**Hand-over note: four-wheeled rover for robotics research**

I visited a small maker of teaching and research robots that sells through dealers. Universities ask those dealers for a four-wheeled rover that carries instruments over sand and rubble. Users add their own sensors, and dealers do the repairs. Expect 200 rovers a year.

**Driving**
- Carry 5 kg, placed at the middle of the deck.
- Climb a 20° sand slope laden.
- Turn on the spot laden, at a tyre grip of up to 0.8.
- Reach 0.35 m/s laden on a level floor.
- With two diagonally opposite wheels on 60 mm blocks, all four wheels must still bear.
- Keep at least 90 mm free under the body.

**Size and mass**
- Fit the dealers' transport case, 500 x 500 x 280 mm inside, ready to drive.
- Weigh no more than 8 kg without payload.

**Power and surroundings**
- Use three-cell lithium supply, 11.1 V nominal, to suit the chargers in use.
- Run four hours of ordinary lab work, with the wheels turning about a third of the time.
- Work in sand beds and wet yards, in air up to 25 °C. Drives to IP66; electronics and battery closed against dust and rain.

**What must fit**
- The users' single-board computer: 85 x 56 mm, holes on 58 x 49 mm.
- Their wide-angle camera: board 25 x 24 mm, holes on 21 x 12.5 mm. It must see forward and at least 60° to each side.
- Existing instrument brackets, drilled for M5 on a grid of 15 mm along by 18 mm across.
- Sensors that stand above the main deck, with 35 mm free below them.
- A covered space for a user's own small electronics.

**Service**
- A dealer must be able to change a drive motor with hand tools and without a press.

The maker has lathes, mills, printers, a router, a welding bay and an assembly room. Regular suppliers do moulding, castings, sheet metal, profiles, rubber, coating and circuit boards.

---

Sizes are in mm. The rocker axle is the zero for lengths along the rover.

**1. What the ground asks of each wheel**

At the brief's limits the rover weighs 8 + 5 = 13 kg, or 128 N: 32 N a wheel. I take a 130 tyre, so the radius is 65.
- Slope: 128 x sin 20° = 44 N, plus a tenth of the weight as drag in sand, is 57 N. Shared by four wheels, that is 0.92 N m each.
- Turn on the spot: a tyre can pass at most 0.8 x 32 N x 0.065 m = 1.66 N m.
- Standing on two diagonal wheels: 64 N at 150 from the pivot, about 10 N m on a rocker.

**2. Keeping four wheels down**

A rigid frame would stand on two wheels on the diagonal blocks. Sprung arms would follow them, but a spring that changes the wheel load by only half over 30 of travel has 0.53 N/mm, and the payload alone would sink the deck by 23.

So each side gets a rigid rocker with two wheels, 300 apart, free to turn on a cross axle. A differential holds the body at the mean of both rockers. Bevel gears would sit on the axle line, in the way of the electronics, and would need their own seal. A flat bar under the deck, with a link to a crank on each rocker, needs only a slot.

Each crank's ball stands 44 above the axle, and the bar's ends are at ±114. A swing of 14° turns the bar about 5.5°. If a user sets the 5 kg down near the deck's end, 145 from the axle, the bar's pin must hold 49 N x 145 / 44 = 160 N. The rockers stop at 14° nose up and 15.1° nose down, which allows 300 x sin 14° = 73 of height between the wheels. A 14 stud in a curved slot of the side plate ends the swing: 10 N m at a radius of 28 is 357 N, or 11.6 MPa on the 2.2 of plate that the stud covers. It also bends the stud's M5 screw with 357 N x 0.015 m = 5.4 N m; the preload for that has to be worked out.

**3. Turning and driving**

Steered wheels would need at least two more sealed drives. I turn the rover by driving its sides at different speeds and accept tyre scrub.

Each wheel has a 22 planetary gearmotor, 73.1:1, rated 1 N m at 40 rpm. Half the ratio would double the speed but leave 0.5 N m, too little for the slope. The controller limits current to 1.6 A against 0.9 A rated, which gives a peak of 1.8 N m.

**4. Sparing the gearbox**

A wheel straight on the 6 shaft would put a side force of 0.8 x 64 N = 51 N, at a radius of 65, into it: 3.3 N m, or 156 MPa of bending, through the gearbox's small bearings. Instead the motor sits inside a turned aluminium tube, and the hub runs round that tube on two 30 x 42 x 7 ball bearings, 25 apart. The wheel's middle lies within the width of the outer one.

Torque goes from the shaft's flat into a steel hexagon, then a printed plate, then five steel pins in the hub cap. The pins have 1.3° of play, so little side load returns to the gearbox. A lip seal closes the hub's inner end; O-rings close the hub cap and the motor cap.

**5. Rockers from profile and prints**

The beam is 20 x 40 slotted aluminium profile, lying flat over the tyres, so each leg's screws sit in pairs, side by side. The legs are thick-walled prints in ASA, which stands sunlight. Washers of 15 spread the M5 heads that clamp them to the beam: tightened with 1.5 N m, a screw pulls 1.5 / (0.2 x 0.005) = 1,500 N, which over 153 mm² is 10 MPa.

The axle is 10 steel. The ground's 64 N a side acts 91.5 outside the side plate: 5.8 N m, or 60 MPa. A side force of 51 N at the ground, 152 lower, can add 7.8 N m: 140 MPa together, which the steel bears, as even annealed 420 yields at about 345. Flanged polymer bushes run dry in dust.

**6. Dry rooms and wet rooms**

One large sealed shell would need a sealed slot for the moving bar. I seal only what must be dry: the electronics box, both rear boxes and a small camera room that opens into the electronics box through a gasket. The nose round the camera is a drained fairing, and the bar runs above the lid.

The camera looks through a window in a funnel. The funnel's edge lies 23 from the lens axis and 8.4 ahead of the lens, so about 70° is free to each side.

**7. Heat, power and wiring**

The closed box holds an estimated 10.4 W. Its walls alone, at 3.7 K/W, would run 38 K above the air. An aluminium post, 24 across, leads the computer's heat through the lid into the front deck. Both paths together give about 22 K. The user's box has some 340 cm² of free wall against 660 on the electronics box, so each watt in it adds about 3.7 x 660 / 340 = 7.2 K, and 3 W add 22 K.

The pack has six 18650 cells, 11.1 V and 5.8 Ah, or 64 Wh. Four motors at 1.6 A and the computer draw about 7.2 A, under the 8 A protection limit. The power button cuts the pack's output.

Each wheel's loom runs up the leg and along the beam, then hangs free past the pivot to a sealed M8 plug on the box. A rocker therefore comes off with the box shut.

**8. Decks**

The front deck is 2 thick aluminium, and a second, identical one on 40 pillars carries sensors. The left rear box holds the battery. The right one stays empty for the user. Vents in its cover would let rain in, so it is closed on a gasket like the battery's. The user's leads leave through a gland in its rear wall, which a pin blanks until then.

The bracket holes lie in three fields, 60 and 45 apart. These are four and three pitches, so a bracket can span two fields; at 63 and 44 it could not. The rear field's first row lies over the tail's front wall, where no nut fits. There the wall is 12 thick and holds three M5 inserts; a screw may reach 11 below the deck's top.

**Making 200 a year**
- Nose, lid, tail and three boxes: printed ASA. Six mould tools would each make only 200 parts a year. The lid's sealing face lies on the bed, the boxes' rims on top; most screw posts in the boxes grow from the walls on slopes.
- Legs, rims, torque plates, motor caps: printed ASA, with the bores upright.
- Decks, covers, side plates, cranks, bar: laser-cut aluminium; fitted holes are drilled or reamed afterwards.
- Hubs, hub caps, tubes, nuts, collars, pillars, knob, heat post: turned aluminium. Bearing seats and seal faces are cut in one chucking. The tube is hard anodised under the seal's lip.
- Pivot blocks: milled aluminium. Beams and cross members: sawn profile, tapped at the ends.
- Axle, bar pin, studs, link rods: turned stainless steel. Drive hexagon: sawn and broached bar.
- Gaskets and pads: laser-cut foam. Window: laser-cut acrylic. Controller: a four-layer circuit board from a supplier.
- Keepers, which stop the motor tubes from turning in the legs: laser-cut stainless steel, tapped.
- Bought: gearmotors, bearings, seals, bushes, rod ends, tyres, cells, computer, camera, connectors, fasteners.

**Assembly and service**
1. Set the inserts. Fit sockets and controller in the box, then add the nose with its camera.
2. Add side plates, cross members, axle, tail and rear boxes; fit the computer.
3. Build each wheel drive aside, push it through its leg and draw it up with the ring nut.
4. Hang the rockers on the axle. Each axle screw goes in through a hole across the beam.
5. Close the lid with the bar on it, add the heat post, fit the links and level the body.
6. Fit decks and wheels.

To change a motor, take off wheel, hub cap, drive plate, the motor's four screws and the motor cap. The motor then slides out inward, under the body. The bearings stay pressed in.

**Check against the brief**
- Case: met, 430 x 434 x 244 in 500 x 500 x 280.
- Mass: met as drawn, 6.7 of 8 kg; the four missing brakes may add 1.3 kg together.
- Payload, 5 kg: to be tested. The axle holds by calculation; the stop studs' screws are still to be calculated, and the printed legs need a load test.
- Slope: to be tested. Shared evenly, it takes 0.92 of 1 N m a wheel before seal drag, but the uphill wheels carry less and may slip in loose sand.
- Turn on the spot: not shown. 1.66 of 1.8 N m peak leaves 0.14 for the drag of seal and bearings, which must be measured; if it is more, a stronger gearmotor is needed. The motors are rated for 1 N m, so the controller must limit how long a turn lasts. Above a grip of about 0.87, or less with that drag, the laden rover must turn in an arc.
- Speed: not shown at 11.1 V. Lightly loaded, 354° a second gives 0.40 m/s; if that, like the 40 rpm, holds at 12 V, 0.37 is left before drag, against 0.35. On a nearly empty pack, at 9 V, it is missed with at most 0.33. A faster motor of equal torque has to be found.
- Diagonal blocks: met, 73 against 60.
- Clearance: met, 108 under the body against 90. Beside each wheel the leg's boss is only 43 up.
- Supply: met, three cells in series. Whether the chargers in use can connect to the SP13 socket is a question for the buyer.
- Four hours: to be tested. The pack allows 16 W on average; after 8.6 W for the electronics, each motor and its brake, still to be added, may together draw about 0.5 A while driving.
- IP66 and the closed boxes: to be tested.
- Heat at 25 °C: to be tested, estimated at 47 °C inside. An endless laden turn on the spot brings the motor bridges close to their limit.
- Computer: met, 85 x 56 on holes of 58 x 49. Camera: met, about 70° against 60°, on holes of 21 x 12.5, though window and nose take the picture's corners.
- Bracket grid: partly met. All three fields of holes lie on one grid, but two holes over the heat post take no screw, and the outermost two, beside lid screws, have no room for a nut. A question for the buyer: may the two over the heat post and the outermost two stay blocked, as the upper deck has them open?
- Sensor place: partly met, 37 free above the screw heads against 35, but the antenna stands 28 into that room and must move out from under the upper deck. User's space: met, covered and closed on a gasket. By the estimate it bears about 3 W, which has to be tested.
- Motor change: met, with hand tools only.

There is no brake, so a safe stop on a slope is missed. Shorted windings only slow the rover on a slope; whether gear friction then holds it has to be tested. So that it cannot roll into someone below, each motor needs a spring-applied brake that closes when the power goes and holds more than 44 N x 0.065 m / 4 = 0.72 N m at the wheel; its room in the tube, its wiring, as the loom's six cores are all in use, and its share of the battery have to be worked out. With every motor at 1.6 A, the protection limit leaves the four brakes 8 - 7.2 = 0.8 A together. The model that follows still lacks the brakes, and it must not be released for making until they are in.

design.py (build123d, millimetres) builds the pieces and their assembly, and ends with product, the parts list, where each made piece names the folder of its shop programs. Its other words: bodies: what moves as one, the first standing still; joins: how the copies of a body hold; joints: a tree, each at 0 in the pose drawn; stops: copies that meet at the end of a range; loops: pins that close a linkage; couples: gears, screws, belts and cables; rolls: how it runs on the floor; cables: drawn only; order: each copy with the way it comes from, and how far; show: about six seconds of the product at work; along: threaded on before the wire is fixed; carries: the load of its use; yearly: how many are made in a year; spec: the ratings, loads, sizes and flows of such a product; drives: what moves each axis; tools: tool points with their payload. Part 1 of 3:

FILE: design.py
"""Four-wheeled research rover with two rockers and a differential bar. The nose points to -x, the left side is -y."""
import functools
import math

from build123d import *


WHEEL_X, WHEEL_Y, WHEEL_Z = 150, 179, 65
PIVOT_Z = 152
SWING = (-15.1, 14)  # nose down, nose up; the links turn the one into the other, so both rockers meet their stops together
BALL_X, BALL_Z = -11, 196  # the ball on each crank
LINK_Y, LINK_L = 114, 80
BAR_X = BALL_X - LINK_L
LEAN = 15  # the legs lean toward the middle
RATIO, VOLTS, MOTOR_AMPS = 73.1, 11.1, 0.9

# Clearance holes and brass inserts, by thread
CLEAR = {2: 2.4, 2.5: 2.7, 3: 3.4, 4: 4.5, 5: 5.5}
TAP_DRILL = {2: 1.6, 3: 2.5, 4: 3.3, 5: 4.2}
INSERT_L = {2: 4, 2.5: 5, 3: 5, 4: 6, 5: 8}
COUNTERSINK = 6.8  # ISO 10642 M3
EDGE = 0.5  # lead-in chamfers

# Shrouded headers: width, height, length, and how far the plug stands out; no plug fits another kind's header
WHEEL_HEADER, LINK_HEADER = (17.4, 6.1, 7, 3), (13.9, 4.5, 6, 2)  # JST XH and JST PH, 6 pins
POWER_HEADER, MOTOR_HEADER = (12.2, 8.6, 12, 10), (12, 3.3, 4.7, 1.5)  # pluggable terminal 5.08, 2 poles; 1.5 mm pitch, 6 pins

# Wheel unit; stations are distances from the rover's middle plane
LEG_IN, LEG_OUT = 106, 131
TUBE_IN, TUBE_OUT, TUBE_WALL = 94, 184.5, 3
TUBE_D, TUBE_FIT, TUBE_BORE, TUBE_PITCH = 30, 29.99, 22.5, 1
FLANGE_D, FLANGE_T, TUBE_FLAT = 42, 5, 18  # the tube's flange on the leg, and its flat for the keeper
TRACK_D, ABUT_D, RAMP_L = 35, 32, 4  # seal track, bearing shoulder, and between them the seal's lead-in to DIN 3760
SOCKET_D, SOCKET_L = 23, 8  # the tube's mouth, for the cap
RELIEF_D, RELIEF_W = 28.4, 2  # behind the thread
BEARING_D, BEARING_B, BEARING_FIT = 42, 7, 41.98  # 61806; the turning ring sits tight, N7
BEARINGS = (148.5, 173.5)
SHAFT_GROOVE, RING_T, RING_SLOT, RING_B, RING_LUG = 28.6, 1.5, 1.6, 3.5, 5  # circlip DIN 471 30
SEAL_D, SEAL_B, SEAL_ROOM = 45, 7, 7.3  # lip seal DIN 3760
HUB_D, HUB_MOUTH, HUB_END, HUB_LAND = 49, 138, 187.5, 40
HUB_FLANGE, HUB_FLANGE_L, HUB_SCREW_R, HUB_TAP, HUB_DRILL = 54, 11, 24, 7.3, 8.8  # four M3 screws hold the hub cap
HUB_SOCKET, SPIGOT_FIT, SPIGOT_L, SPIGOT_RING, SPIGOT_LAND, SPIGOT_SLOT = 42.4, 42.35, 4.6, 40, 1.2, 2  # the hub cap's pilot and its O-ring
HUB_CAP_T, HUB_PAD, HUB_ROOM, HUB_FLOOR, HUB_FACE = 4, 41.5, 35.5, 194, 205
BOSS_D, BOSS_END = 23, 217
BOLT_R, BOLTS = 16, 5
BOLT_TAP, BOLT_DRILL = 7.2, 8.8
LIMITER_D, LIMITER_HOLE, LIMITER_HEAD, LIMITER_T = 6, 5.9, 8, 0.5  # steel sleeves take the wheel screws' clamp off the printed rim
DOWEL_R, DOWEL_D, DOWEL_L, DOWEL_OUT = 13, 4, 12, 6  # steel drive pins, ISO 2338 m6, stand out of the hub cap's floor
DOWEL_FIT, DOWEL_HOLE = 3.98, 4.3  # reamed tight in the hub cap, loose in the torque plate
SHAFT_TURN = -90 / BOLTS  # the shaft against the hub: its set screw lies midway between two drive pins
RECESS_D, RECESS_L = 19, 20  # in the hub cap's floor
TORQUE_D, TORQUE_T, TORQUE_BOSS, TORQUE_IN = 34, 6.5, 5, 187
HEX_FLATS, HEX_L, HEX_GRIP, HEX_LEDGE, HEX_PLAY = 11, 11.5, 0.08, 0.8, 0.03  # the steel driver, pressed into the torque plate
SET_SCREW_AT, SET_SCREW_L = 190.5, 4  # M3, on the shaft's flat
MOTOR_D, GEARBOX_L, MOTOR_L = 22, 30, 44
MOTOR_FACE = TUBE_OUT - TUBE_WALL
PILOT_D, PILOT_H, FACE_R = 14, 2, 9  # 22 mm gearbox face: pilot and four M2 holes
PILOT_FIT, MOTOR_SCREW_D = 14.05, 2.2
SHAFT_D, SHAFT_FLAT, SHAFT_L, SHAFT_ROUND = 6, 2.5, 17, 4
HEX_IN = MOTOR_FACE + SHAFT_ROUND
HOOD_D, HOOD_H, HOOD_FLAT = 17, 8.2, -6  # the encoder's hood; the leads pass its flat
LEAD_D, LEAD_X, LEAD_COILS = 1.6, -7.4, ((7.9, 4.4), (6.2, 2.8))  # the motor's pair and the encoder's four: each one's coil radius and place on the plug
NUT_D, NUT_L = 40, LEG_IN - TUBE_IN
NUT_PIN_R, NUT_PIN_D, NUT_PIN_L = 17.5, 2.5, 3
CAP_D, CAP_H = 40, 8
CAP_SEAT, CAP_NOTCH, CAP_TAP, CAP_DRILL = 2.1, 4.6, 4.8, 6.2  # two sunk M2 screws
CAP_PLUG, CAP_ROOM, CAP_FLOOR, ORING_BORE, ORING_CORD = 6, 17.6, 7.8, 20.5, 1.5
KEEPER_T, KEEPER_EAR, KEEPER_UP, KEEPER_SPAN = 5, 7, 21, 37  # an axle keeper on the leg's two screws
RIM_FACE, RIM_IN, RIM_SEAT, RIM_LIP, RIM_WALL = 209, 149, 35, 38.5, 2.4
RIM_SLEEVE, RIM_RIBS = 30, 10
TYRE_W, BEAD_Y, LUGS, LUG_ARC = 72, 27, 26, 8.5
TYRE_SIDE = ((40, 31), (43, 34), (49, TYRE_W / 2), (55, 32.5), (59.5, 23), (61.6, 11), (62, 0))  # radius, half width
TYRE_RIB, TYRE_RIB_R = TYRE_SIDE[1], 1  # a ring round each sidewall
TYRE_ROOM = ((39, 26), (44, 30.5), (49, 32.5), (53, 29.5), (56.5, 22), (58.6, 11), (59, 0))
LUG_ROWS = (((60, -3.6), (65, -3.2), (65, 3.2), (60, 3.6)), ((59.5, 6.5), (64.9, 7), (64.3, 13.5), (59.5, 13.5)),
            ((59, 16), (63.9, 17), (62.5, 23.5), (57.5, 22.5)), ((57, 24.5), (61.4, 26.5), (57.6, 33), (54.5, 35), (53, 32)))
WHEEL_TURN = (33, 17, 0, 0)

# Rockers
CELL, SLOT_W, SLOT_LIP, SLOT_DEEP, SLOT_ROOM, CORE_D, PROFILE_R = 20, 5.2, 1.8, 6.3, 11, 4.2, 1.5  # 20 series profile, slot 5
BEAM_L, BEAM_IN = 280, 146
BEAM_Y = BEAM_IN + CELL
END_TAP, KEY_HOLE = 14, 10
LEG_BOSS, LEG_LUG, SADDLE_T, SADDLE_L, TAB_T, TAB_H, SADDLE_X = 22, 7.5, 6.5, 38, 4, 18, 116
BLOCK_L, BLOCK_H, BLOCK_IN, BLOCK_HUB, WING_ROOT, WING_TIP, BLOCK_R = 180, 22, 109, 40, 11, 3, 6
WING_X, WING_SEAT, WING_SPOT = (-62, -34, 34, 62), 4.5, 10.5
AXLE_D, AXLE_FIT, AXLE_TAP, BUSH_D, BUSH_L, BUSH_FLANGE = 10, 9.97, 11, 12, 15, 18
WELL_D, WELL_L, AXLE_END = 18.5, 7, 140.1  # the axle ends inside the block
COLLAR_D, END_PLAY = 18, 0.4
WASHER_D, WASHER_T = 15, 1.2
THRUST_D, THRUST_T = 18, 2  # DIN 440 M5, which the well centres on the axle
CRANK_T, CRANK_W, CRANK_SHOULDER, CRANK_EYE, CRANK_HOLE, CRANK_HOLE_Z = 6, 43, 13, 7.5, 10, 15
CRANK_SCREWS, CRANK_TAP = ((-15, 5), (15, 5)), 9
CRANK_PINS, CRANK_PIN_D, CRANK_PIN_L = ((-15, -5), (15, -5)), 3, 12  # spring pins carry the crank's moment
CRANK_IN = BLOCK_IN - CRANK_T
STOP_R, STOP_D, STOP_L, STOP_PLAY = 28, 14, 16.2, 0.3  # the swing's stop and its room in the slot
STOP_BORE, STOP_SPOT, STOP_GRIP = 5.1, 9, 10
CRANK_ANGLE = math.degrees(math.atan2(BALL_Z - PIVOT_Z, BALL_X))
TIE_X, TIE_W, TIE_T = 76, 3.6, 1.2
LOOM_D, LOOM_Y, LOOM_Z = 4, 141, 138.7

# Differential
BAR_Z, BAR_T, BAR_TIP = 186, 5, 15
BAR_MID = 24
BAR_BUSH_L, BAR_JOURNAL = 7, 7.2
FOOT_D, FOOT_T, FOOT_R = 34, 4, 14  # the bar pin's flange under the lid
EYE_D, EYE_W, EYE_BALL, EYE_B, EYE_L, EYE_SHANK, EYE_TAP = 16, 6, 11.11, 8, 27, 9, 11  # M5 rod end, ISO 12240-4
JAM_T, JAM_GAP, ROD_D, ROD_STUD = 2.5, 2, 9, 13.5
BALL_HOLE, ROD_RELIEF, STUD_RELIEF = 5.1, 3.8, 1.5
ROD_BODY = LINK_L - 2 * (EYE_L + JAM_T + JAM_GAP)

# Body
NOSE_X, TAIL_X, HALF, FRONT_R, REAR_R = -141, 160, 91.5, 36, 38
BELLY, REAR_BELLY, DECK_Z, DECK_T = 108, 110, 198, 2
BAND_Z, CHIN_X, CHIN_R = 185, -75, 18  # the nose slopes back below its band
SEAM_X, BOX_TOP, LID_TOP, WALL, RIM_W = -73, 181, 185, 3, 5
BOX_BACK, SHELF_X, SHELF_Z, BOX_SIDE = -5.5, 16, 155.5, 82  # the box steps out over the axle
FRONT_WALL = 4.5
BOX_FRONT = SEAM_X + FRONT_WALL
CHANNEL = (-112, -68)  # the bar's slot
PLATE_IN, PLATE_T, PLATE_BACK = 86, 3, 32
PLATE_OUT = PLATE_IN + PLATE_T
PLATE_EDGE = ((-62, 197), (-62, 186), (-24, 160), (-21, 137), (-12, 128), (8, BELLY))  # the side plate's front edge
CROSS_X, CROSS_Z = 22, (118, 160)
BOX_SCREWS = ((-13, 138), (-13, 164))  # x, z
NOSE_SCREW_Y, NOSE_SCREW_Z, NOSE_SEAT = 65, 132, -79.5
GASKET_W, GASKET_T, GROOVE_W, GROOVE_H = 1.8, 2, 2.4, 1.4
GASKET_EYE = 5.6  # how much wider a rear cover's gasket is round a screw
LID_RING, LID_RING_D, LID_RING_H = 4.5, 8, 1.2  # an O-ring round each screw that enters the box
CAMERA_AT, WINDOW_D = (-110, 0, 149), 20
CAMERA_TILT, WINDOW_T, WINDOW_IN, CAMERA_IN = 12, 2, 6, 24
FLARE, FLARE_L, FLARE_BACK = (65, 40), 28, 4.5  # the recess opens sideways and upward for the wide lens
CAMERA_HOLES = (21, 12.5)  # camera board
CHAMBER_HALF, CHAMBER_Z, CHAMBER_FRONT = 14.5, (140.5, 171), -100  # the camera's sealed room
RIBBON_Z, RIBBON_T, POWER_D = 164, 0.4, 5
JACK_OUT = 2.5  # the Raspberry Pi's audio jack stands past its long edge
BOARD_X = (BOX_FRONT + BOX_BACK - WALL - JACK_OUT) / 2
BOARD_Z, BOARD_W, BOARD_L, BOARD_T, BOARD_R = 118, 56, 116, 1.6, 3
BOARD_HOLES, STACK = (49, 58), 25  # Raspberry Pi hole pattern
COMPUTER_Z = BOARD_Z + BOARD_T + STACK
PORT_PITCH, PORT_Y, POWER_PORT, LINK_PORT = 20, 58, (-15, 0), (0, -39)  # the board's sockets
POWER_Z, GLAND_HOLE, GLAND_NUT = 135.5, 12.3, 15  # M12 gland
LOOM_PORTS = ((-34, 120), (-55, 131))  # x, z of the sockets for a side's front and rear wheel
M8_THREAD, M8_FLATS, M8_FACE, M8_TAIL, M8_REACH, M8_TURN, M8_ARM = 10, 15, 8, 10, 6.5, 21.5, 24  # M8 round connector, IEC 61076-2-104
SPREADER_H, HEAT_PAD_T, HEAT_SQUEEZE = 7, 2, 0.4
HEAT_D, HEAT_HEAD, HEAT_SEAT, HEAT_RING, HEAT_CORD, HEAT_SLOT = 24, 28, 190, 21, 2, 2.7  # the heat post and its O-ring
HEAT_Z = (COMPUTER_Z + SPREADER_H + HEAT_PAD_T - HEAT_SQUEEZE, DECK_Z - HEAT_PAD_T + HEAT_SQUEEZE)
REAR_X, TAIL_HALF, SIDE_GAP = 33, 33, 0.3
SIDE_BOLTS, SIDE_BOLT_Z, SIDE_SEAT, POST = (38, 122), 185, 87.5, 10
CHEEK = ((20, DECK_Z), (REAR_X + 1, 160))
BUTTON_X, BUTTON_Z, BUTTON_D = 111, 157, 16
INLET_X, INLET_D = 138, 13
TAIL_SCREW_Y, TAIL_WALL = 15, 7.3
HAND_ROOM = 35  # from the battery plug's axis: 25 clear round its coupling nut
PACK_X, PACK_Y, CELL_D, CELL_L, CELL_PITCH, PACK_H = 74, -60, 18.3, 65, 18.5, 67  # 18650 cells
PAD_T, PAD_SQUEEZE = 12, 3
USER_GLAND = (45, 140)  # y, z in the spare box's rear wall

# Decks
GRID_X, GRID_Y, GRID_D = 15, 18, 5.5
FRONT_ROW, FRONT_COLUMNS, REAR_FIRST, REAR_COUNT = -114, (-54, -39, -24, -9), 36, 7  # the gaps between the fields are whole pitches
ACCESS_X, ACCESS_D = -97, 12
FITTING_X, FITTING_Y, FITTING_D = -6, 54, 24
SMA_D, SMA_L, SMA_GRIP, USB_D, ANTENNA_D, ANTENNA_L = 6.35, 17, 5, 16, 10, 35
HEAT_X = FRONT_COLUMNS[0] + GRID_X / 2  # over the processor
TONGUE_X, TONGUE_HALF = -2, 24
STRAP_X, STRAP_Y, STRAP_L, STRAP_W = (46, 106), 27, 20, 5
KNOB_X, KNOB_D, KNOB_H, KNOB_DOME = 141, 13, 14, 5
KNOB_STUD, KNOB_RELIEF = 7.5, 3
PILLAR_D, PILLAR_L, PILLAR_TAP = 8, 40, 9


def both(*spots):
    """Each spot on the left, then on the right."""
    return [(x, side * y) for x, y in spots for side in (-1, 1)]


NOSE_POSTS, BOX_POSTS, TONGUE_POSTS = both((-117, 72)), both((-47, 70), (6, 76)), both((7, 24))
LID_POSTS, TAIL_POSTS = both((-130, 30)), both((KNOB_X, 27))
GRID_SPOTS = [(REAR_FIRST, GRID_Y * k) for k in (-1, 0, 1)]  # bracket holes over the tail's front wall
PILLARS = both((FRONT_ROW, 3 * GRID_Y), (FRONT_COLUMNS[2], 4 * GRID_Y))
COVER_SCREWS = ((136, 77), (151, 49))
COVER_FLUSH = ((39, 45), (39, 78))  # countersunk
COVER_WAYS = (-59, 0, 180, 180)  # from each of the left cover's screws to its wall

BASE = (Align.CENTER, Align.CENTER, Align.MIN)
UP, DOWN, AHEAD, BACK, LEFT, RIGHT = (0, 0, 1), (0, 0, -1), (-1, 0, 0), (1, 0, 0), (0, -1, 0), (0, 1, 0)


# Features that many pieces share

def polar(r, angle):
    return r * math.cos(math.radians(angle)), r * math.sin(math.radians(angle))


def outline(corners, plane=Plane.XY):
    """A polygon; a corner (x, y, r) is rounded."""
    with BuildSketch(plane) as sketch:
        points = [c[:2] for c in corners]
        area = sum(a[0] * b[1] - a[1] * b[0] for a, b in zip(points, points[1:] + points[:1]))
        Polygon(*(points if area > 0 else points[::-1]), align=None)
        for x, y, r in (c for c in corners if len(c) == 3):
            fillet(sketch.vertices().sort_by_distance((x, y, 0))[0], r)
    return sketch.sketch


def mirrored(half, middle=0):
    """The corners of one half and of their mirror image, moved to middle."""
    return [*((middle + x, *rest) for x, *rest in half), *((middle - x, *rest) for x, *rest in half[::-1])]


def spin(*corners, mode=Mode.ADD):
    """Revolves a half section (radius, z) about z."""
    revolve(outline(corners, Plane.XZ), Axis.Z, mode=mode)


def prism(corners, plane, start, end, mode=Mode.ADD):
    """Extrudes a polygon from start to end along the plane's normal."""
    extrude(outline(corners, plane.offset(start)), end - start, dir=plane.z_dir, mode=mode)


def slab(x, y, z, mode=Mode.ADD):
    """A box between two values on each axis."""
    with Locations(tuple(sum(pair) / 2 for pair in (x, y, z))):
        Box(*(abs(b - a) for a, b in (x, y, z)), mode=mode)


def boss(at, way, d, length, mode=Mode.ADD):
    with Locations(Plane(origin=at, z_dir=way)):
        Cylinder(d / 2, length, align=BASE, mode=mode)


def hole(at, way, d, depth):
    boss(at, way, d, depth, Mode.SUBTRACT)


def drilled(at, way, d, depth):
    """A blind hole that ends in the drill's point."""
    hole(at, way, d, depth)
    point = d / 2 * math.tan(math.radians(31))
    with Locations(Plane(origin=at, z_dir=way).offset(depth)):
        Cone(d / 2, 0, point, align=BASE, mode=Mode.SUBTRACT)


def tapped(at, way, thread, depth, drill_depth):
    drilled(at, way, TAP_DRILL[thread], drill_depth)
    hole(at, way, thread, depth)


def insert_hole(at, way, thread):
    hole(at, way, thread + 1, INSERT_L[thread] + 1)


def hexagon(flats, z0, z1, mode=Mode.ADD):
    with BuildSketch(Plane.XY.offset(z0)) as sketch:
        RegularPolygon(flats / 2, 6, major_radius=False)
    extrude(sketch.sketch, z1 - z0, mode=mode)


def sleeve(outer, bore, z0, z1, edge=0.0):
    """A ring about z, its outer edges broken by edge."""
    r = outer / 2
    rim = [(r - edge, z0), (r, z0 + edge), (r, z1 - edge), (r - edge, z1)] if edge else [(r, z0), (r, z1)]
    spin((bore / 2, z0), *rim, (bore / 2, z1))


def corbel(at, heading, reach):
    """A screw post under the point at, carried by the wall that lies reach away; its underside slopes for printing."""
    across_wall = Plane(origin=at, x_dir=(*polar(1, heading), 0), z_dir=(*polar(1, heading - 90), 0))
    prism([(-POST / 2, 0), (reach, 0), (reach, -POST - reach - POST / 2), (-POST / 2, -POST)], across_wall, -POST / 2, POST / 2)


SIDE_VIEW = Plane.XZ  # x, z; its normal is -y
END_VIEW = Plane.YZ  # y, z; its normal is +x


# Wheel unit: each piece lies along z, which points outward; x points up the leg

def make_motor_tube():
    """Origin at its inner end. Its flange is drawn against the leg; it carries the gearmotor inside, and the hub slides on from the outer end."""
    r, track, flange, end = TUBE_FIT / 2, TRACK_D / 2, FLANGE_D / 2, TUBE_OUT - TUBE_IN
    thread, shoulder, seat = NUT_L, LEG_OUT - TUBE_IN, BEARINGS[0] - TUBE_IN
    back, groove = shoulder + FLANGE_T, BEARINGS[1] + BEARING_B - TUBE_IN
    with BuildPart() as tube:
        spin((SOCKET_D / 2 + EDGE, 0), (TUBE_D / 2 - 0.8, 0), (TUBE_D / 2, 0.8), (TUBE_D / 2, thread), (RELIEF_D / 2, thread), (RELIEF_D / 2, thread + RELIEF_W),
             (r, thread + RELIEF_W), (r, shoulder), (flange - EDGE, shoulder), (flange, shoulder + EDGE), (flange, back - EDGE), (flange - EDGE, back),
             (track, back), (track, seat - RAMP_L), (ABUT_D / 2, seat), (r, seat),
             (r, groove), (SHAFT_GROOVE / 2, groove), (SHAFT_GROOVE / 2, groove + RING_SLOT), (r, groove + RING_SLOT), (r, end - EDGE), (r - EDGE, end),
             (PILOT_FIT / 2, end), (PILOT_FIT / 2, end - TUBE_WALL), (TUBE_BORE / 2, end - TUBE_WALL), (TUBE_BORE / 2, SOCKET_L),
             (SOCKET_D / 2, SOCKET_L), (SOCKET_D / 2, EDGE))
        slab((TUBE_FLAT, FLANGE_D), (-flange, flange), (shoulder, back), Mode.SUBTRACT)
        for x, y in MOTOR_HOLES:
            hole((x, y, end), DOWN, MOTOR_SCREW_D, TUBE_WALL)
    return tube.part


MOTOR_HOLES = [polar(FACE_R, 45 + 90 * k) for k in range(4)]
BOLT_HOLES = [polar(BOLT_R, 360 / BOLTS * k) for k in range(BOLTS)]
DOWEL_ANGLES = [360 / BOLTS * (k + 0.5) for k in range(BOLTS)]
DOWEL_HOLES = [polar(DOWEL_R, angle) for angle in DOWEL_ANGLES]
HUB_HOLES = [polar(HUB_SCREW_R, 45 + 90 * k) for k in range(4)]


def make_hub():
    """Origin at its mouth. Open at both ends: a bearing is pressed in from each by its outer ring, up to the land between them."""
    r, flange, seat, socket = HUB_D / 2, HUB_FLANGE / 2, BEARING_FIT / 2, HUB_SOCKET / 2
    end, seal = HUB_END - HUB_MOUTH, SEAL_ROOM
    step, near, far = end - HUB_FLANGE_L, BEARINGS[0] + BEARING_B - HUB_MOUTH, BEARINGS[1] - HUB_MOUTH
    with BuildPart() as hub:
        spin((SEAL_D / 2 + 0.4, 0), (r - EDGE, 0), (r, EDGE), (r, step), (flange - EDGE, step), (flange, step + EDGE), (flange, end - EDGE), (flange - EDGE, end),
             (socket + 0.4, end), (socket, end - 1), (socket, far + BEARING_B + 1), (seat, far + BEARING_B + EDGE), (seat, far), (HUB_LAND / 2, far),
             (HUB_LAND / 2, near), (seat, near), (seat, seal + EDGE), (seat + EDGE, seal), (SEAL_D / 2, seal), (SEAL_D / 2, 1))
        for x, y in HUB_HOLES:
            tapped((x, y, end), DOWN, 3, HUB_TAP, HUB_DRILL)
    return hub.part


def make_hub_cap():
    """Origin in the face that lies on the hub. Holds the drive pins and carries the rim, which its boss centres.
    With it off, the set screw, the circlip and the motor's screws lie open."""
    flange, pad, pilot, root, room = HUB_FLANGE / 2, HUB_PAD / 2, SPIGOT_FIT / 2, SPIGOT_RING / 2, HUB_ROOM / 2
    floor, face, end = (v - HUB_END for v in (HUB_FLOOR, HUB_FACE, BOSS_END))
    groove = SPIGOT_LAND - SPIGOT_L
    with BuildPart() as cap:
        spin((room + EDGE, -SPIGOT_L), (pilot - EDGE, -SPIGOT_L), (pilot, EDGE - SPIGOT_L), (pilot, groove), (root, groove), (root, groove + SPIGOT_SLOT),
             (pilot, groove + SPIGOT_SLOT), (pilot, 0), (flange, 0), (flange, HUB_CAP_T - EDGE), (flange - EDGE, HUB_CAP_T), (pad, HUB_CAP_T), (pad, face - EDGE), (pad - EDGE, face),
             (BOSS_D / 2, face), (BOSS_D / 2, end - 1), (BOSS_D / 2 - 1, end), (0, end), (0, floor + RECESS_L), (RECESS_D / 2, floor + RECESS_L), (RECESS_D / 2, floor),
             (room, floor), (room, EDGE - SPIGOT_L))
        for x, y in HUB_HOLES:
            hole((x, y, 0), UP, CLEAR[3], HUB_CAP_T)
        for x, y in BOLT_HOLES:
            tapped((x, y, face), DOWN, 4, BOLT_TAP, BOLT_DRILL)
        for x, y in DOWEL_HOLES:
            drilled((x, y, floor), UP, DOWEL_FIT, DOWEL_L - DOWEL_OUT + EDGE)
            with Locations((x, y, floor)):
                Cone(DOWEL_FIT / 2 + EDGE, DOWEL_FIT / 2, EDGE, align=BASE, mode=Mode.SUBTRACT)
    return cap.part


CAP_HOLES = [polar(NUT_PIN_R, 90 + 60 * k) for k in range(6)]
KEEPER_HOLES = both((KEEPER_UP, KEEPER_SPAN / 2))


def make_ring_nut():
    """Draws the tube's flange against the leg: 3 MPa on the print at 10 N m.
    A pin spanner takes two holes; of six tapped ones, the cap takes the pair that points its loom up the leg."""
    with BuildPart() as nut:
        sleeve(NUT_D, TUBE_D, 0, NUT_L, EDGE)
        for side in (-1, 1):
            drilled((side * NUT_PIN_R, 0, 0), UP, NUT_PIN_D, NUT_PIN_L)
        for x, y in CAP_HOLES:
            tapped((x, y, 0), UP, 2, CAP_TAP, CAP_DRILL)
    return nut.part


def make_keeper():
    """Lies on the flat of the tube's flange: it clocks the tube and takes the motor's reaction."""
    top, foot, half, notch = KEEPER_UP + KEEPER_EAR, KEEPER_UP - KEEPER_EAR, KEEPER_SPAN / 2 + KEEPER_EAR, math.sqrt((FLANGE_D / 2 + 0.6) ** 2 - TUBE_FLAT ** 2)
    side = [(top, half, 5), (foot, half, 5), (foot, notch + 5, 1), (TUBE_FLAT, notch, 1)]
    with BuildPart() as keeper:
        prism([*side, *((x, -y, r) for x, y, r in side[::-1])], Plane.XY, 0, KEEPER_T)
        for x, y in KEEPER_HOLES:
            hole((x, y, 0), UP, 5, KEEPER_T)
    return keeper.part


def shaft_hole():
    """The gearmotor's shaft with its flat, seen from the end."""
    with BuildSketch() as section:
        Circle(SHAFT_D / 2 + HEX_PLAY)
        with Locations((0, SHAFT_FLAT + HEX_PLAY)):
            Rectangle(SHAFT_D, SHAFT_D, align=(Align.CENTER, Align.MIN), mode=Mode.SUBTRACT)
    return section.sketch


def make_drive_hexagon():
    """Takes the torque off the shaft's flat, which plastic would not bear; a set screw takes up the play."""
    with BuildPart() as driver:
        hexagon(HEX_FLATS, 0, HEX_L)
        extrude(shaft_hole(), HEX_L, mode=Mode.SUBTRACT)
        hole((0, 0, SET_SCREW_AT - HEX_IN), RIGHT, 3, HEX_FLATS)
    return driver.part


def make_torque_plate():
    """Pressed on the drive hexagon, whose end keeps it clear of the motor's screws. It drives the hub cap's five pins; their play, 1.3 degrees, keeps side load off the gearbox."""
    flats, pocket = HEX_FLATS - HEX_GRIP, HEX_IN + HEX_L - TORQUE_IN
    with BuildPart() as plate:
        sleeve(TORQUE_D, 0, 0, TORQUE_T, EDGE)
        boss((0, 0, TORQUE_T), UP, RECESS_D - 0.6, TORQUE_BOSS)
        chamfer(plate.edges().group_by(Axis.Z)[-1], EDGE)
        hexagon(flats, 0, pocket, Mode.SUBTRACT)
        chamfer(plate.faces().sort_by(Axis.Z)[0].inner_wires()[0].edges(), EDGE)
        with BuildSketch(Plane.XY.offset(pocket)):
            RegularPolygon(flats / 2, 6, major_radius=False)
        extrude(amount=HEX_LEDGE, taper=45, mode=Mode.SUBTRACT)
        hexagon(flats - 2 * HEX_LEDGE, 0, TORQUE_T + TORQUE_BOSS, Mode.SUBTRACT)
        hole((0, 0, SET_SCREW_AT - TORQUE_IN), RIGHT, CLEAR[3], TORQUE_D)
        with Locations(*((*polar(DOWEL_R, angle - SHAFT_TURN), TORQUE_T) for angle in DOWEL_ANGLES)):
            CounterSinkHole(DOWEL_HOLE / 2, DOWEL_HOLE / 2 + EDGE, counter_sink_angle=90)
    return plate.part


def make_drive_pin():
    """ISO 2338"""
    with BuildPart() as pin:
        sleeve(DOWEL_D, 0, 0, DOWEL_L, 0.1 * DOWEL_D)
    return pin.part


def make_motor_cap():
    """Closes the tube. The loom is potted in its side and the loom's socket in its floor; the motor's leads are plugged in with the cap off, and coil up over the socket."""
    plug, root = SOCKET_D / 2 - 0.1, ORING_BORE / 2
    width, height, length, _ = MOTOR_HEADER
    with BuildPart() as cap:
        spin((0, 0), (CAP_D / 2 - 1, 0), (CAP_D / 2, 1), (CAP_D / 2, CAP_H), (plug, CAP_H), (plug, CAP_H + 1.5), (root, CAP_H + 1.5), (root, CAP_H + 3.1),
             (plug, CAP_H + 4.3), (plug, CAP_H + CAP_PLUG - EDGE), (plug - EDGE, CAP_H + CAP_PLUG), (CAP_ROOM / 2, CAP_H + CAP_PLUG), (CAP_ROOM / 2, CAP_FLOOR), (0, CAP_FLOOR))
        slab((-height / 2 - 0.1, height / 2 + 0.1), (-width / 2 - 0.1, width / 2 + 0.1), (CAP_FLOOR - length, CAP_FLOOR), Mode.SUBTRACT)
        slab((-height / 2 - 0.1, height / 2 + 0.1), (1.2 - width / 2, width / 2 - 1.2), (1.6, CAP_FLOOR), Mode.SUBTRACT)
        hole((0, 0, CAP_H / 2), BACK, LOOM_D + 0.3, CAP_D)
        with BuildSketch(), PolarLocations(NUT_PIN_R + CAP_NOTCH / 2, 2, 90):
            SlotCenterToCenter(CAP_NOTCH, CAP_NOTCH)
        extrude(amount=CAP_SEAT, mode=Mode.SUBTRACT)
        for x, y in CAP_HOLES[::3]:
            hole((x, y, 0), UP, CLEAR[2], CAP_H)
    return cap.part


def make_rim():
    """Origin at its inner edge. The web lies on the hub cap's face, a ribbed sleeve on the hub's flange."""
    face, web, bead = RIM_FACE - RIM_IN, HUB_FACE - RIM_IN, WHEEL_Y - RIM_IN
    inner, bore = RIM_SEAT - RIM_WALL, HUB_FLANGE / 2 + 0.2
    with BuildPart() as rim:
        spin((inner, 0), (RIM_SEAT + 1.2, 0), (RIM_SEAT + 1.2, 1.5), (RIM_SEAT, bead - BEAD_Y), (RIM_SEAT, bead + BEAD_Y), (RIM_LIP, bead + BEAD_Y),
             (RIM_LIP, face - EDGE), (RIM_LIP - EDGE, face), (RIM_SEAT, face), (RIM_SEAT - 1.5, face - 1.6), (RIM_SEAT - 3, face),
             (BOSS_D / 2 + 0.6, face), (BOSS_D / 2 + 0.15, face - EDGE), (BOSS_D / 2 + 0.15, web), (bore, web),
             (bore, web - RIM_SLEEVE + 1), (bore + 0.6, web - RIM_SLEEVE), (bore + 2, web - RIM_SLEEVE), (bore + 2, web), (inner, web))
        with Locations((0, 0, web - RIM_SLEEVE)), PolarLocations((bore + 1 + inner + 1) / 2, RIM_RIBS):
            Box(inner - bore, 1.6, RIM_SLEEVE, align=BASE)
        for x, y in BOLT_HOLES:
            hole((x, y, web), UP, LIMITER_HOLE, face - web)
    return rim.part


def make_rim_sleeve():
    """The flange's underside lies on z = 0; the knurl that bites into the rim is left off"""
    bore, r, head, length = 2.15, LIMITER_D / 2, LIMITER_HEAD / 2, RIM_FACE - HUB_FACE
    with BuildPart() as limiter:
        spin((bore, -length), (r - 0.2, -length), (r, EDGE - length), (r, 0), (head, 0), (head, LIMITER_T), (bore, LIMITER_T))
    return limiter.part


def across(half):
    """A tyre's half section continued over its crown."""
    return [*half, *((r, -z) for r, z in half[-2::-1])]


def tyre_room():
    """The inside of the tyre, down to the rim."""
    line = across(TYRE_ROOM)
    with BuildSketch(Plane.XZ) as room:
        with BuildLine():
            Spline(*line)
            Polyline(line[-1], (RIM_SEAT, 4 - BEAD_Y), (RIM_SEAT, BEAD_Y - 4), line[0])
        make_face()
    return room.sketch


def make_tyre():
    """Model-truck tyre with seven staggered rows of lugs, and a rib beside each bead."""
    line = across(TYRE_SIDE)
    with BuildPart() as tyre:
        with BuildSketch(Plane.XZ):
            with BuildLine():
                Spline(*line)
                Polyline(line[-1], (RIM_LIP + 0.2, -line[0][1]), (RIM_LIP + 0.2, -BEAD_Y), (RIM_SEAT, -BEAD_Y),
                         (RIM_SEAT, BEAD_Y), (RIM_LIP + 0.2, BEAD_Y), (RIM_LIP + 0.2, line[0][1]), line[0])
            make_face()
        revolve(axis=Axis.Z)
        with Locations(*((0, 0, side * TYRE_RIB[1]) for side in (-1, 1))):
            Torus(TYRE_RIB[0], TYRE_RIB_R)
        lugs = []
        for row, corners in enumerate(LUG_ROWS):
            for side in (1, -1)[:1 + bool(row)]:
                lug = revolve(outline([(r, side * z) for r, z in corners], Plane.XZ), Axis.Z, LUG_ARC, mode=Mode.PRIVATE)
                lugs += [lug.rotate(Axis.Z, 360 / LUGS * (k + row / 2) - LUG_ARC / 2) for k in range(LUGS)]
        add(lugs)
        revolve(tyre_room(), Axis.Z, mode=Mode.SUBTRACT)
    return tyre.part


def make_tyre_insert():
    with BuildPart() as foam:
        revolve(tyre_room(), Axis.Z)
    return foam.part


def make_gearmotor():
    """Origin on the mounting face: ring gear housing, motor can and end bell."""
    back = -GEARBOX_L - MOTOR_L
    with BuildPart() as case:
        spin((SHAFT_D / 2 + 0.03, PILOT_H), (PILOT_D / 2, PILOT_H), (PILOT_D / 2, 0), (MOTOR_D / 2, 0), (MOTOR_D / 2, -GEARBOX_L), (10.8, -GEARBOX_L), (10.8, back),
             (1.03, back), (1.03, back + 5), (7.3, back + 5), (7.3, -GEARBOX_L - 3), (1.03, -GEARBOX_L - 3), (1.03, 1 - GEARBOX_L),
             (9.2, 1 - GEARBOX_L), (9.2, -6), (SHAFT_D / 2 + 0.03, -6))
        for x, y in MOTOR_HOLES:
            hole((x, y, 0), DOWN, 2, 4.5)
    return case.part


def make_gearmotor_shaft():
    """The output shaft with the gearbox's three planet carriers; without teeth, and all turning as one"""
    with BuildPart() as shaft:
        boss((0, 0, -6.1), UP, SHAFT_D, SHAFT_L + 6.1)
        for stage in range(3):
            top = -6.1 - 7.4 * stage
            boss((0, 0, top), DOWN, 17, 2.4)
            for k in range(3):
                boss((*polar(5.6, 120 * k + 60 * stage), top - 2.4), DOWN, 6.6, 5)
        slab((-SHAFT_D, SHAFT_D), (SHAFT_FLAT, SHAFT_D), (SHAFT_ROUND, SHAFT_L), Mode.SUBTRACT)
    return shaft.part


def make_gearmotor_rotor():
    """Armature, commutator and rear shaft."""
    back = -GEARBOX_L - MOTOR_L
    with BuildPart() as rotor:
        spin((0, back - 7), (1, back - 7), (1, back + 5.1), (3, back + 5.1), (3, back + 11), (7, back + 11), (7, -GEARBOX_L - 6), (3, -GEARBOX_L - 6), (3, -GEARBOX_L - 3.1),
             (1, -GEARBOX_L - 3.1), (1, 1.5 - GEARBOX_L), (2, 1.5 - GEARBOX_L), (2, 6 - GEARBOX_L), (0, 6 - GEARBOX_L))
    return rotor.part


def make_encoder_board():
    """On the motor's end bell: a round board, and a hood that keeps the leads off the magnet."""
    with BuildPart() as board:
        boss((0, 0, 0), DOWN, HOOD_D, HOOD_H)
        slab((-HOOD_D, HOOD_FLAT), (-HOOD_D, HOOD_D), (-HOOD_H, 0), Mode.SUBTRACT)
        hole((0, 0, 0), DOWN, 10.4, HOOD_H - 0.7)
        sleeve(20, 4, -1.6, 0)
    return board.part


def make_encoder_magnet():
    with BuildPart() as magnet:
        sleeve(9, 2, 0, 3)
    return magnet.part


def make_bearing_outer_ring():
    """One solid with its balls, cage and both seals"""
    with BuildPart() as ring:
        spin((19.7, 0), (BEARING_D / 2 - 0.3, 0), (BEARING_D / 2, 0.3), (BEARING_D / 2, BEARING_B - 0.3), (BEARING_D / 2 - 0.3, BEARING_B), (19.7, BEARING_B),
             (19.7, BEARING_B - 0.4), (17.13, BEARING_B - 0.4), (17.13, 0.4), (19.7, 0.4))
    return ring.part


def make_bearing_inner_ring():
    with BuildPart() as ring:
        sleeve(34.2, TUBE_D, 0, BEARING_B)
    return ring.part


def make_snap_ring():
    """DIN 471, as it sits in its groove; the lugs with their plier holes point to -y."""
    inner, gap, lug = SHAFT_GROOVE / 2, 4.2, 4
    eyes = (-(gap + lug) / 2, (gap + lug) / 2)
    with BuildPart() as ring:
        with BuildSketch():
            with Locations((0, 0.2 * RING_B)):
                Circle(inner + 0.8 * RING_B)
            Rectangle(gap + 2 * lug, inner + RING_LUG, align=(Align.CENTER, Align.MAX))
            Circle(inner + RING_LUG, mode=Mode.INTERSECT)
            Circle(inner, mode=Mode.SUBTRACT)
            Rectangle(gap, SHAFT_GROOVE, align=(Align.CENTER, Align.MAX), mode=Mode.SUBTRACT)
            with Locations(*((x, 2.5 - inner - RING_LUG) for x in eyes)):
                Circle(1, mode=Mode.SUBTRACT)
        extrude(amount=RING_T)
    return ring.part


def make_hub_seal():
    """The air side lies on z = 0."""
    r = TRACK_D / 2
    with BuildPart() as seal:
        spin((r + 0.6, 0), (SEAL_D / 2, 0), (SEAL_D / 2, SEAL_B - 0.6), (SEAL_D / 2 - 0.4, SEAL_B), (SEAL_D / 2 - 1.6, SEAL_B), (SEAL_D / 2 - 1.6, 1.8),
             (r + 2, 1.8), (r + 2, 6), (r + 0.8, 6), (r, 5), (r, 4.6), (r + 0.8, 2.4), (r, 0.8))
    return seal.part


def make_o_ring(bore, cord=ORING_CORD):
    with BuildPart() as ring:
        Torus((bore + cord) / 2, cord / 2)
    return ring.part


# Rockers

@functools.cache
def make_leg():
    """Origin on the wheel's axis, in the inner face: x toward the rover's middle, y up, z outward."""
    thick, beam_in, beam_out = LEG_OUT - LEG_IN, BEAM_IN - LEG_IN, BEAM_IN + 2 * CELL - LEG_IN
    seat = PIVOT_Z - CELL / 2 - WHEEL_Z
    end = WHEEL_X - BEAM_L / 2
    toe, heel, knee, cheek = end - TAB_T, end - TAB_T + SADDLE_L, 52, seat + 6
    lugs = [Vector(side * KEEPER_SPAN / 2, KEEPER_UP).rotate(Axis.Z, -LEAN) for side in (-1, 1)]
    with BuildPart() as leg:
        with BuildSketch():
            Circle(LEG_BOSS)
            with Locations(*lugs):
                Circle(LEG_LUG)
            add(outline([(-LEG_BOSS + 1, 3), (-19, 26), (-3, 33, 8), (3, knee), (toe, seat - SADDLE_T - 4), (toe, cheek), (heel, cheek), (heel, seat - SADDLE_T),
                         (33, knee, 20), (29.5, 13), (17, -12)]))
        extrude(amount=beam_out)
        prism([(-LEG_BOSS, 0), (knee, 0), (cheek, beam_in - 4), (cheek, beam_in), (seat, beam_in), (seat, beam_out), (seat - SADDLE_T, beam_out),
               (seat - SADDLE_T, beam_in + 12), (knee - 2, thick), (-LEG_BOSS, thick)], END_VIEW, -WHEEL_Z, WHEEL_Z, Mode.INTERSECT)
        prism([(seat, beam_in - 4), (cheek, beam_in - 4), (seat + TAB_H, beam_in + 6), (seat + TAB_H, beam_out - 1, 3), (seat, beam_out - 1)], END_VIEW, toe, end)
        hole((0, 0, 0), UP, TUBE_D + 0.2, thick)
        spin((0, thick - EDGE), (TUBE_D / 2 - 0.2, thick - EDGE), (TUBE_D / 2 + 0.3, thick), (0, thick), mode=Mode.SUBTRACT)
        for lug in lugs:
            hole(lug, UP, CLEAR[5], thick)
        for z in (beam_in + CELL / 2, beam_out - CELL / 2):
            hole((toe, seat + CELL / 2, z), BACK, CLEAR[5], TAB_T)
            hole((WHEEL_X - SADDLE_X, seat, z), (0, -1, 0), CLEAR[5], CELL)
            hole((WHEEL_X - SADDLE_X, seat - SADDLE_T + WASHER_T, z), (0, -1, 0), WASHER_D + 0.6, CELL)
    return leg.part


def make_mirrored_leg():
    with BuildPart() as leg:
        add(mirror(make_leg(), Plane.YZ, mode=Mode.PRIVATE))
    return leg.part


def profile_section(cells):
    """Slotted profile of one or two cells, side by side along x."""
    top, lip, floor = CELL / 2, CELL / 2 - SLOT_LIP, CELL / 2 - SLOT_DEEP
    half = [(SLOT_W / 2 + 0.6, top), (SLOT_W / 2, top - 0.6), (SLOT_W / 2, lip), (SLOT_ROOM / 2, lip), (SLOT_ROOM / 2, lip - 1.5), (floor - 1.2, floor)]
    slot = outline(mirrored(half))
    centres = [CELL * (k - (cells - 1) / 2) for k in range(cells)]
    with BuildSketch() as section:
        RectangleRounded(CELL * cells, CELL, PROFILE_R)
        with Locations(*(Location((x, 0), turn) for x in centres for turn in (0, 180)), Location((centres[0], 0), 90), Location((centres[-1], 0), -90)):
            add(slot, mode=Mode.SUBTRACT)
        with Locations(*((x, 0) for x in centres)):
            Circle(CORE_D / 2, mode=Mode.SUBTRACT)
        if cells == 2:
            void = [(2.7, lip), (2.7, 6.1), (SLOT_DEEP, 2.5), (SLOT_DEEP, -2.5), (2.7, -6.1), (2.7, -lip)]
            add(outline([*void, *((-x, -y) for x, y in void)]), mode=Mode.SUBTRACT)
    return section.sketch, centres


def make_profile(cells, length):
    section, centres = profile_section(cells)
    with BuildPart() as profile:
        extrude(section, length / 2, both=True)
        for x in centres:
            for end in (-1, 1):
                hole((x, 0, end * length / 2), (0, 0, -end), 5, END_TAP)
    return profile.part


def make_beam():
    """The axle's screw goes in on its driver through the cross hole. A rod through this hole and the bushes lines the beam up while it is bolted to its block."""
    with BuildPart() as beam:
        add(make_profile(2, BEAM_L))
        hole((-CELL, 0, 0), BACK, KEY_HOLE, 2 * CELL)
    return beam.part


def make_cross_member():
    return make_profile(1, 2 * PLATE_IN)


BLOCK_DEPTH = BEAM_IN - BLOCK_IN
BLOCK_HALF = [(BLOCK_L / 2, 0), (BLOCK_L / 2, WING_TIP), (BLOCK_HUB / 2, WING_ROOT, BLOCK_R), (BLOCK_HUB / 2, BLOCK_DEPTH)]


def block_outline():
    return outline(mirrored(BLOCK_HALF))


def make_pivot_block():
    """Origin on the axle, in the face that lies on the beam; y points to the body."""
    inward, outward = (0, 1, 0), (0, -1, 0)
    with BuildPart() as block:
        extrude(block_outline(), BLOCK_H / 2, both=True)
        hole((0, 0, 0), inward, BUSH_D, BLOCK_DEPTH)
        hole((0, 0, 0), inward, WELL_D, WELL_L)
        for x in WING_X:
            hole((x, 0, 0), inward, CLEAR[5], WING_SEAT)
            hole((x, WING_SEAT, 0), inward, WING_SPOT, WING_ROOT)
        for x, z in CRANK_SCREWS:
            tapped((x, BLOCK_DEPTH, z), outward, 4, CRANK_TAP, CRANK_TAP + 3)
        for x, z in CRANK_PINS:
            drilled((x, BLOCK_DEPTH, z), outward, CRANK_PIN_D, CRANK_PIN_L - CRANK_T + 1)
    return block.part


STOP_AT = polar(STOP_R, CRANK_ANGLE)


def make_crank():
    """Origin on the axle; y up. The same plate serves both sides."""
    eye = (BALL_X, BALL_Z - PIVOT_Z)
    w, foot = CRANK_W / 2, -BLOCK_H / 2
    with BuildPart() as crank:
        with BuildSketch():
            add(outline([(-w, foot, 3), (w, foot, 3), (w, CRANK_SHOULDER, 8), tuple(Vector(eye) + Vector(polar(CRANK_EYE, 41)))[:2],
                         tuple(Vector(eye) + Vector(polar(CRANK_EYE, 174)))[:2], (-w, CRANK_SHOULDER)]))
            with Locations(eye):
                Circle(CRANK_EYE)
        extrude(amount=CRANK_T)
        for spots, d in (([(0, 0)], BUSH_D), ([eye], BALL_HOLE), ([STOP_AT], 5), ([(0, CRANK_HOLE_Z)], CRANK_HOLE), (CRANK_SCREWS, CLEAR[4]), (CRANK_PINS, CRANK_PIN_D)):
            for x, y in spots:
                hole((x, y, 0), UP, d, CRANK_T)
    return crank.part


def make_stop_stud():
    """Screwed to the crank, whose face lies on z = 0; its end runs in the side plate's slot."""
    with BuildPart() as stud:
        sleeve(STOP_D, STOP_BORE, 0, STOP_L, 0.3)
        hole((0, 0, STOP_GRIP), UP, STOP_SPOT, STOP_L)
    return stud.part


def make_spring_pin():
    """ISO 8752, as driven in."""
    with BuildPart() as pin:
        sleeve(CRANK_PIN_D, 1.8, 0, CRANK_PIN_L, 0.3)
        slab((0, CRANK_PIN_D), (-0.15, 0.15), (0, CRANK_PIN_L), Mode.SUBTRACT)
    return pin.part


def make_axle():
    with BuildPart() as axle:
        sleeve(AXLE_FIT, 0, -AXLE_END, AXLE_END, EDGE)
        for end in (-1, 1):
            tapped((0, 0, end * AXLE_END), (0, 0, -end), 5, AXLE_TAP, AXLE_TAP + 3)
    return axle.part


COLLAR_L = CRANK_IN - 1 - END_PLAY - PLATE_OUT


def make_axle_collar():
    """Locates the axle in the frame and takes the rocker's inward thrust."""
    with BuildPart() as collar:
        sleeve(COLLAR_D, AXLE_D, 0, COLLAR_L, EDGE)
        hole((0, 0, COLLAR_L / 2), BACK, 4, COLLAR_D)
    return collar.part


def make_bush(length):
    """The flange's underside lies on z = 0."""
    bore, r, flange = AXLE_D / 2 + 0.02, BUSH_D / 2, BUSH_FLANGE / 2
    with BuildPart() as bush:
        spin((bore, 1 - length), (r - 0.3, 1 - length), (r, 1.8 - length), (r, 0), (flange, 0), (flange, 1), (bore, 1))
    return bush.part


def make_cable_tie():
    """Round beam, wing and loom: x outward from the beam's inner face, y up from the axle."""
    wing = WING_TIP + (WING_ROOT - WING_TIP) * (BLOCK_L / 2 - TIE_X + TIE_W / 2) / (BLOCK_L / 2 - BLOCK_HUB / 2)
    loom_x, loom_y, h = LOOM_Y - BEAM_IN, LOOM_Z - PIVOT_Z, BLOCK_H / 2
    loop = outline([(2 * CELL, CELL / 2), (0, h), (-wing, h), (loom_x - 2.4, loom_y + 1), (loom_x - 2.4, loom_y - 2.2), (loom_x + 2, loom_y - 2.2), (2 * CELL, -CELL / 2)])
    with BuildPart() as tie:
        with BuildSketch(Plane.XY.offset(-TIE_W / 2)):
            add(loop)
            offset(amount=TIE_T)
            add(loop, mode=Mode.SUBTRACT)
        extrude(amount=TIE_W)
        slab((-wing - 6, -wing - 2), (-6, 0), (-3, 3))
    return tie.part

# Differential

def make_differential_bar():
    with BuildPart() as bar:
        with BuildSketch():
            add(outline([(BAR_MID / 2, 0, 100), (BAR_TIP / 2, LINK_Y), (-BAR_TIP / 2, LINK_Y), (-BAR_MID / 2, 0, 100), (-BAR_TIP / 2, -LINK_Y), (BAR_TIP / 2, -LINK_Y)]))
            with Locations((0, -LINK_Y), (0, LINK_Y)):
                Circle(BAR_TIP / 2)
                Circle(BALL_HOLE / 2, mode=Mode.SUBTRACT)
            Circle(BUSH_D / 2, mode=Mode.SUBTRACT)
        extrude(amount=BAR_T)
    return bar.part


FOOT_HOLES = [polar(FOOT_R, 45 + 90 * k) for k in range(4)]
BAR_PIN_TOP = LID_TOP - BOX_TOP + BAR_JOURNAL


def make_bar_pin():
    """Its flange lies under the lid, on z = 0, and spreads the body's pitch moment; the bush turns on its shoulder."""
    r, foot, spigot, shoulder = AXLE_FIT / 2, FOOT_D / 2, BUSH_FLANGE / 2, LID_TOP - BOX_TOP
    with BuildPart() as pin:
        spin((0, -FOOT_T), (foot - 0.3, -FOOT_T), (foot, 0.3 - FOOT_T), (foot, 0), (spigot, 0), (spigot, shoulder - 0.3), (spigot - 0.3, shoulder), (r, shoulder),
             (r, BAR_PIN_TOP - EDGE), (r - EDGE, BAR_PIN_TOP), (0, BAR_PIN_TOP))
        tapped((0, 0, BAR_PIN_TOP), DOWN, 5, AXLE_TAP, BAR_PIN_TOP + FOOT_T)
        for x, y in FOOT_HOLES:
            hole((x, y, 0), DOWN, 3, FOOT_T)
    return pin.part


def make_link_rod():
    """An M5 stud at each end of a plain body."""
    body, end = ROD_BODY / 2, ROD_BODY / 2 + ROD_STUD
    half = [(0, end), (1.9, end), (2.5, end - 0.6), (2.5, body + STUD_RELIEF), (ROD_RELIEF / 2, body + STUD_RELIEF), (ROD_RELIEF / 2, body),
            (ROD_D / 2 - EDGE, body), (ROD_D / 2, body - EDGE)]
    with BuildPart() as rod:
        spin(*half, *((r, -z) for r, z in half[::-1]))
    return rod.part


def make_rod_end():
    """The ball's centre is the origin, its bore runs along y, the shank points down."""
    with BuildPart() as body:
        Cylinder(EYE_D / 2, EYE_W, rotation=(90, 0, 0))
        fillet(body.edges().filter_by(GeomType.CIRCLE), 0.9)
        boss((0, 0, -EYE_L), UP, EYE_SHANK, EYE_L - EYE_D / 2 - 0.5)
        with Locations((0, 0, -EYE_D / 2 - 0.5)):
            Cone(EYE_SHANK / 2, 2.8, 2, align=BASE)
        hexagon(EYE_SHANK + 0.1, -EYE_L, 4 - EYE_L)
        hole((0, 0, -EYE_L), UP, 5, EYE_TAP)
        Sphere(EYE_BALL / 2 + 0.03, mode=Mode.SUBTRACT)
    return body.part


def make_rod_end_ball():
    with BuildPart() as ball:
        Sphere(EYE_BALL / 2, rotation=(90, 0, 0))
        Box(EYE_D, EYE_B, EYE_D, mode=Mode.INTERSECT)
        Cylinder(2.5, EYE_B, rotation=(90, 0, 0), mode=Mode.SUBTRACT)
    return ball.part


# Frame and shells: drawn where they stand in the rover

def make_side_plate():
    """Origin on the axle; y up. The stop stud runs in its curved slot."""
    corners = [*PLATE_EDGE, (PLATE_BACK, BELLY), (PLATE_BACK, PLATE_EDGE[0][1])]
    play = math.degrees(STOP_PLAY / STOP_R)
    with BuildPart() as plate:
        prism([(x, z - PIVOT_Z, 2) for x, z in corners], Plane.XY, 0, PLATE_T)
        hole((0, 0, 0), UP, AXLE_D, PLATE_T)
        for z in CROSS_Z:
            hole((CROSS_X, z - PIVOT_Z, 0), UP, CLEAR[5], PLATE_T)
        for x, z in BOX_SCREWS:
            hole((x, z - PIVOT_Z, 0), UP, CLEAR[4], PLATE_T)
        with BuildSketch():
            with BuildLine():
                arc = CenterArc((0, 0), STOP_R, CRANK_ANGLE - SWING[1] + play, SWING[1] - SWING[0] - 2 * play)
            SlotArc(arc, STOP_D + 2 * STOP_PLAY)
        extrude(amount=PLATE_T, mode=Mode.SUBTRACT)
    return plate.part


def front_plan(z, inset=0.0, back=SHELF_X):
    """The front body's outline at a height."""
    share = min((z - BELLY) / (BAND_Z - BELLY), 1)
    x = CHIN_X + (NOSE_X - CHIN_X) * share + inset * (1.3 if share < 1 else 1)
    r, y = CHIN_R + (FRONT_R - CHIN_R) * share - inset, HALF - inset
    return outline([(x, -y, r), (back, -y), (back, y), (x, y, r)], Plane.XY.offset(z))


@functools.cache
def front_skin():
    """Nose, electronics box and lid as one solid, recessed for the side plates."""
    with BuildPart() as skin:
        loft([front_plan(BELLY), front_plan(BAND_Z)], ruled=True)
        extrude(front_plan(BAND_Z), DECK_Z - BAND_Z)
        shelf = SHELF_Z + SHELF_X - BOX_BACK
        prism([(BOX_BACK, BELLY), (SHELF_X, BELLY), (SHELF_X, shelf), (BOX_BACK, SHELF_Z)], SIDE_VIEW, -HALF, HALF, Mode.SUBTRACT)
        recess = [(x - 1, z - 0.5) for x, z in PLATE_EDGE[1:]]
        for side in (-1, 1):
            prism([(recess[0][0], DECK_Z), *recess, (SHELF_X, BELLY), (SHELF_X, DECK_Z)], SIDE_VIEW, side * PLATE_IN, side * HALF, Mode.SUBTRACT)
    return skin.part


CAMERA = Plane(origin=CAMERA_AT, x_dir=(0, 1, 0), z_dir=(polar(1, CAMERA_TILT)[0], 0, polar(1, CAMERA_TILT)[1]))  # z points into the nose
CAMERA_SCREWS = [(i * CAMERA_HOLES[0] / 2, j * CAMERA_HOLES[1] / 2) for i in (-1, 1) for j in (-1, 1)]


CHAMBER_MOUTH = Plane(origin=(SEAM_X, 0, sum(CHAMBER_Z) / 2), x_dir=LEFT, z_dir=AHEAD)


def chamber_plan(inset):
    """The outside of the camera's room, seen from the box."""
    half, high = CHAMBER_HALF + RIM_W - inset, (CHAMBER_Z[1] - CHAMBER_Z[0]) / 2 + RIM_W - inset
    return outline(mirrored([(half, -high, 6 - inset), (half, high, 6 - inset)]))


def funnel(depth, throat_r):
    """A flared cone on the camera's axis, from a round throat at a depth out through the nose's face."""
    with BuildPart() as cone:
        with BuildSketch(CAMERA.offset(depth)):
            Circle(throat_r)
        with BuildSketch(CAMERA.offset(depth - FLARE_L)):
            Ellipse(*(throat_r + FLARE_L * math.tan(math.radians(angle)) for angle in FLARE))
        loft(ruled=True)
    return cone.part


def make_nose():
    """A drained fairing, open at the back and on top. The camera sits behind a window in a room of its own, which a gasket joins to the sealed box."""
    seat, wall = WINDOW_D / 2 + 0.2, CAMERA.offset(CAMERA_IN).origin
    floor, roof = ((wall.X + (wall.Z - z) * math.tan(math.radians(CAMERA_TILT)), z) for z in CHAMBER_Z)
    with BuildPart() as nose:
        add(front_skin())
        loft([front_plan(BELLY, WALL), front_plan(BOX_TOP, WALL)], ruled=True, mode=Mode.SUBTRACT)
        for x, y in NOSE_POSTS:
            slab((NOSE_X, x + 5), (y - 5, math.copysign(HALF, y)) if y > 0 else (-HALF, y + 5), (BELLY, BOX_TOP))
        for side in (-1, 1):
            prism(mirrored([(6, BELLY), (6, NOSE_SCREW_Z + 6), (2.5, NOSE_SCREW_Z + 10), (2.5, BOX_TOP)], side * NOSE_SCREW_Y), END_VIEW, NOSE_X, SEAM_X)
        with Locations(CAMERA.offset(-CELL)):
            Box(30, 26, CAMERA_IN + CELL, align=BASE)
        add(funnel(WINDOW_IN + FLARE_BACK, seat))
        extrude(CHAMBER_MOUTH * chamber_plan(0), SEAM_X - CHAMBER_FRONT, dir=AHEAD)
        add(front_skin(), mode=Mode.INTERSECT)
        slab((NOSE_X, SEAM_X), (-HALF, HALF), (BELLY, BOX_TOP), Mode.INTERSECT)
        prism([floor, (SEAM_X, floor[1]), (SEAM_X, roof[1]), roof], SIDE_VIEW, -CHAMBER_HALF, CHAMBER_HALF, Mode.SUBTRACT)
        extrude(CHAMBER_MOUTH * band(chamber_plan, GROOVE_W), GROOVE_H, dir=AHEAD, mode=Mode.SUBTRACT)
        slab((SEAM_X - WALL, SEAM_X), (-4, 4), (BELLY, BELLY + 2 * WALL), Mode.SUBTRACT)  # drain
        hole(CAMERA.offset(WINDOW_IN).origin, CAMERA.z_dir, 2 * seat, WINDOW_T)
        add(funnel(WINDOW_IN, seat), mode=Mode.SUBTRACT)
        hole(CAMERA_AT, CAMERA.z_dir, 16.5, CAMERA_IN)
        for spot in CAMERA_SCREWS:
            insert_hole(CAMERA.from_local_coords((*spot, CAMERA_IN)), -CAMERA.z_dir, 2)
        for x, y in NOSE_POSTS:
            insert_hole((x, y, BOX_TOP), DOWN, 4)
        for side in (-1, 1):
            hole((SEAM_X, side * NOSE_SCREW_Y, NOSE_SCREW_Z), AHEAD, CLEAR[4], CELL)
            hole((NOSE_SEAT, side * NOSE_SCREW_Y, NOSE_SCREW_Z), AHEAD, 8, 2 * CELL)
    return nose.part


def make_window():
    with BuildPart() as window:
        Cylinder(WINDOW_D / 2, WINDOW_T, align=BASE)
    return window.part


def band(plan, width):
    """A strip that follows the middle of a box's rim."""
    with BuildSketch() as strip:
        add(plan(RIM_W / 2 - width / 2))
        add(plan(RIM_W / 2 + width / 2), mode=Mode.SUBTRACT)
    return strip.sketch


def make_camera_gasket():
    """Closed-cell foam; the box's front wall squeezes it into its groove by 30%."""
    with BuildPart() as gasket:
        extrude(band(chamber_plan, GASKET_W), GASKET_T, dir=UP)
    return gasket.part
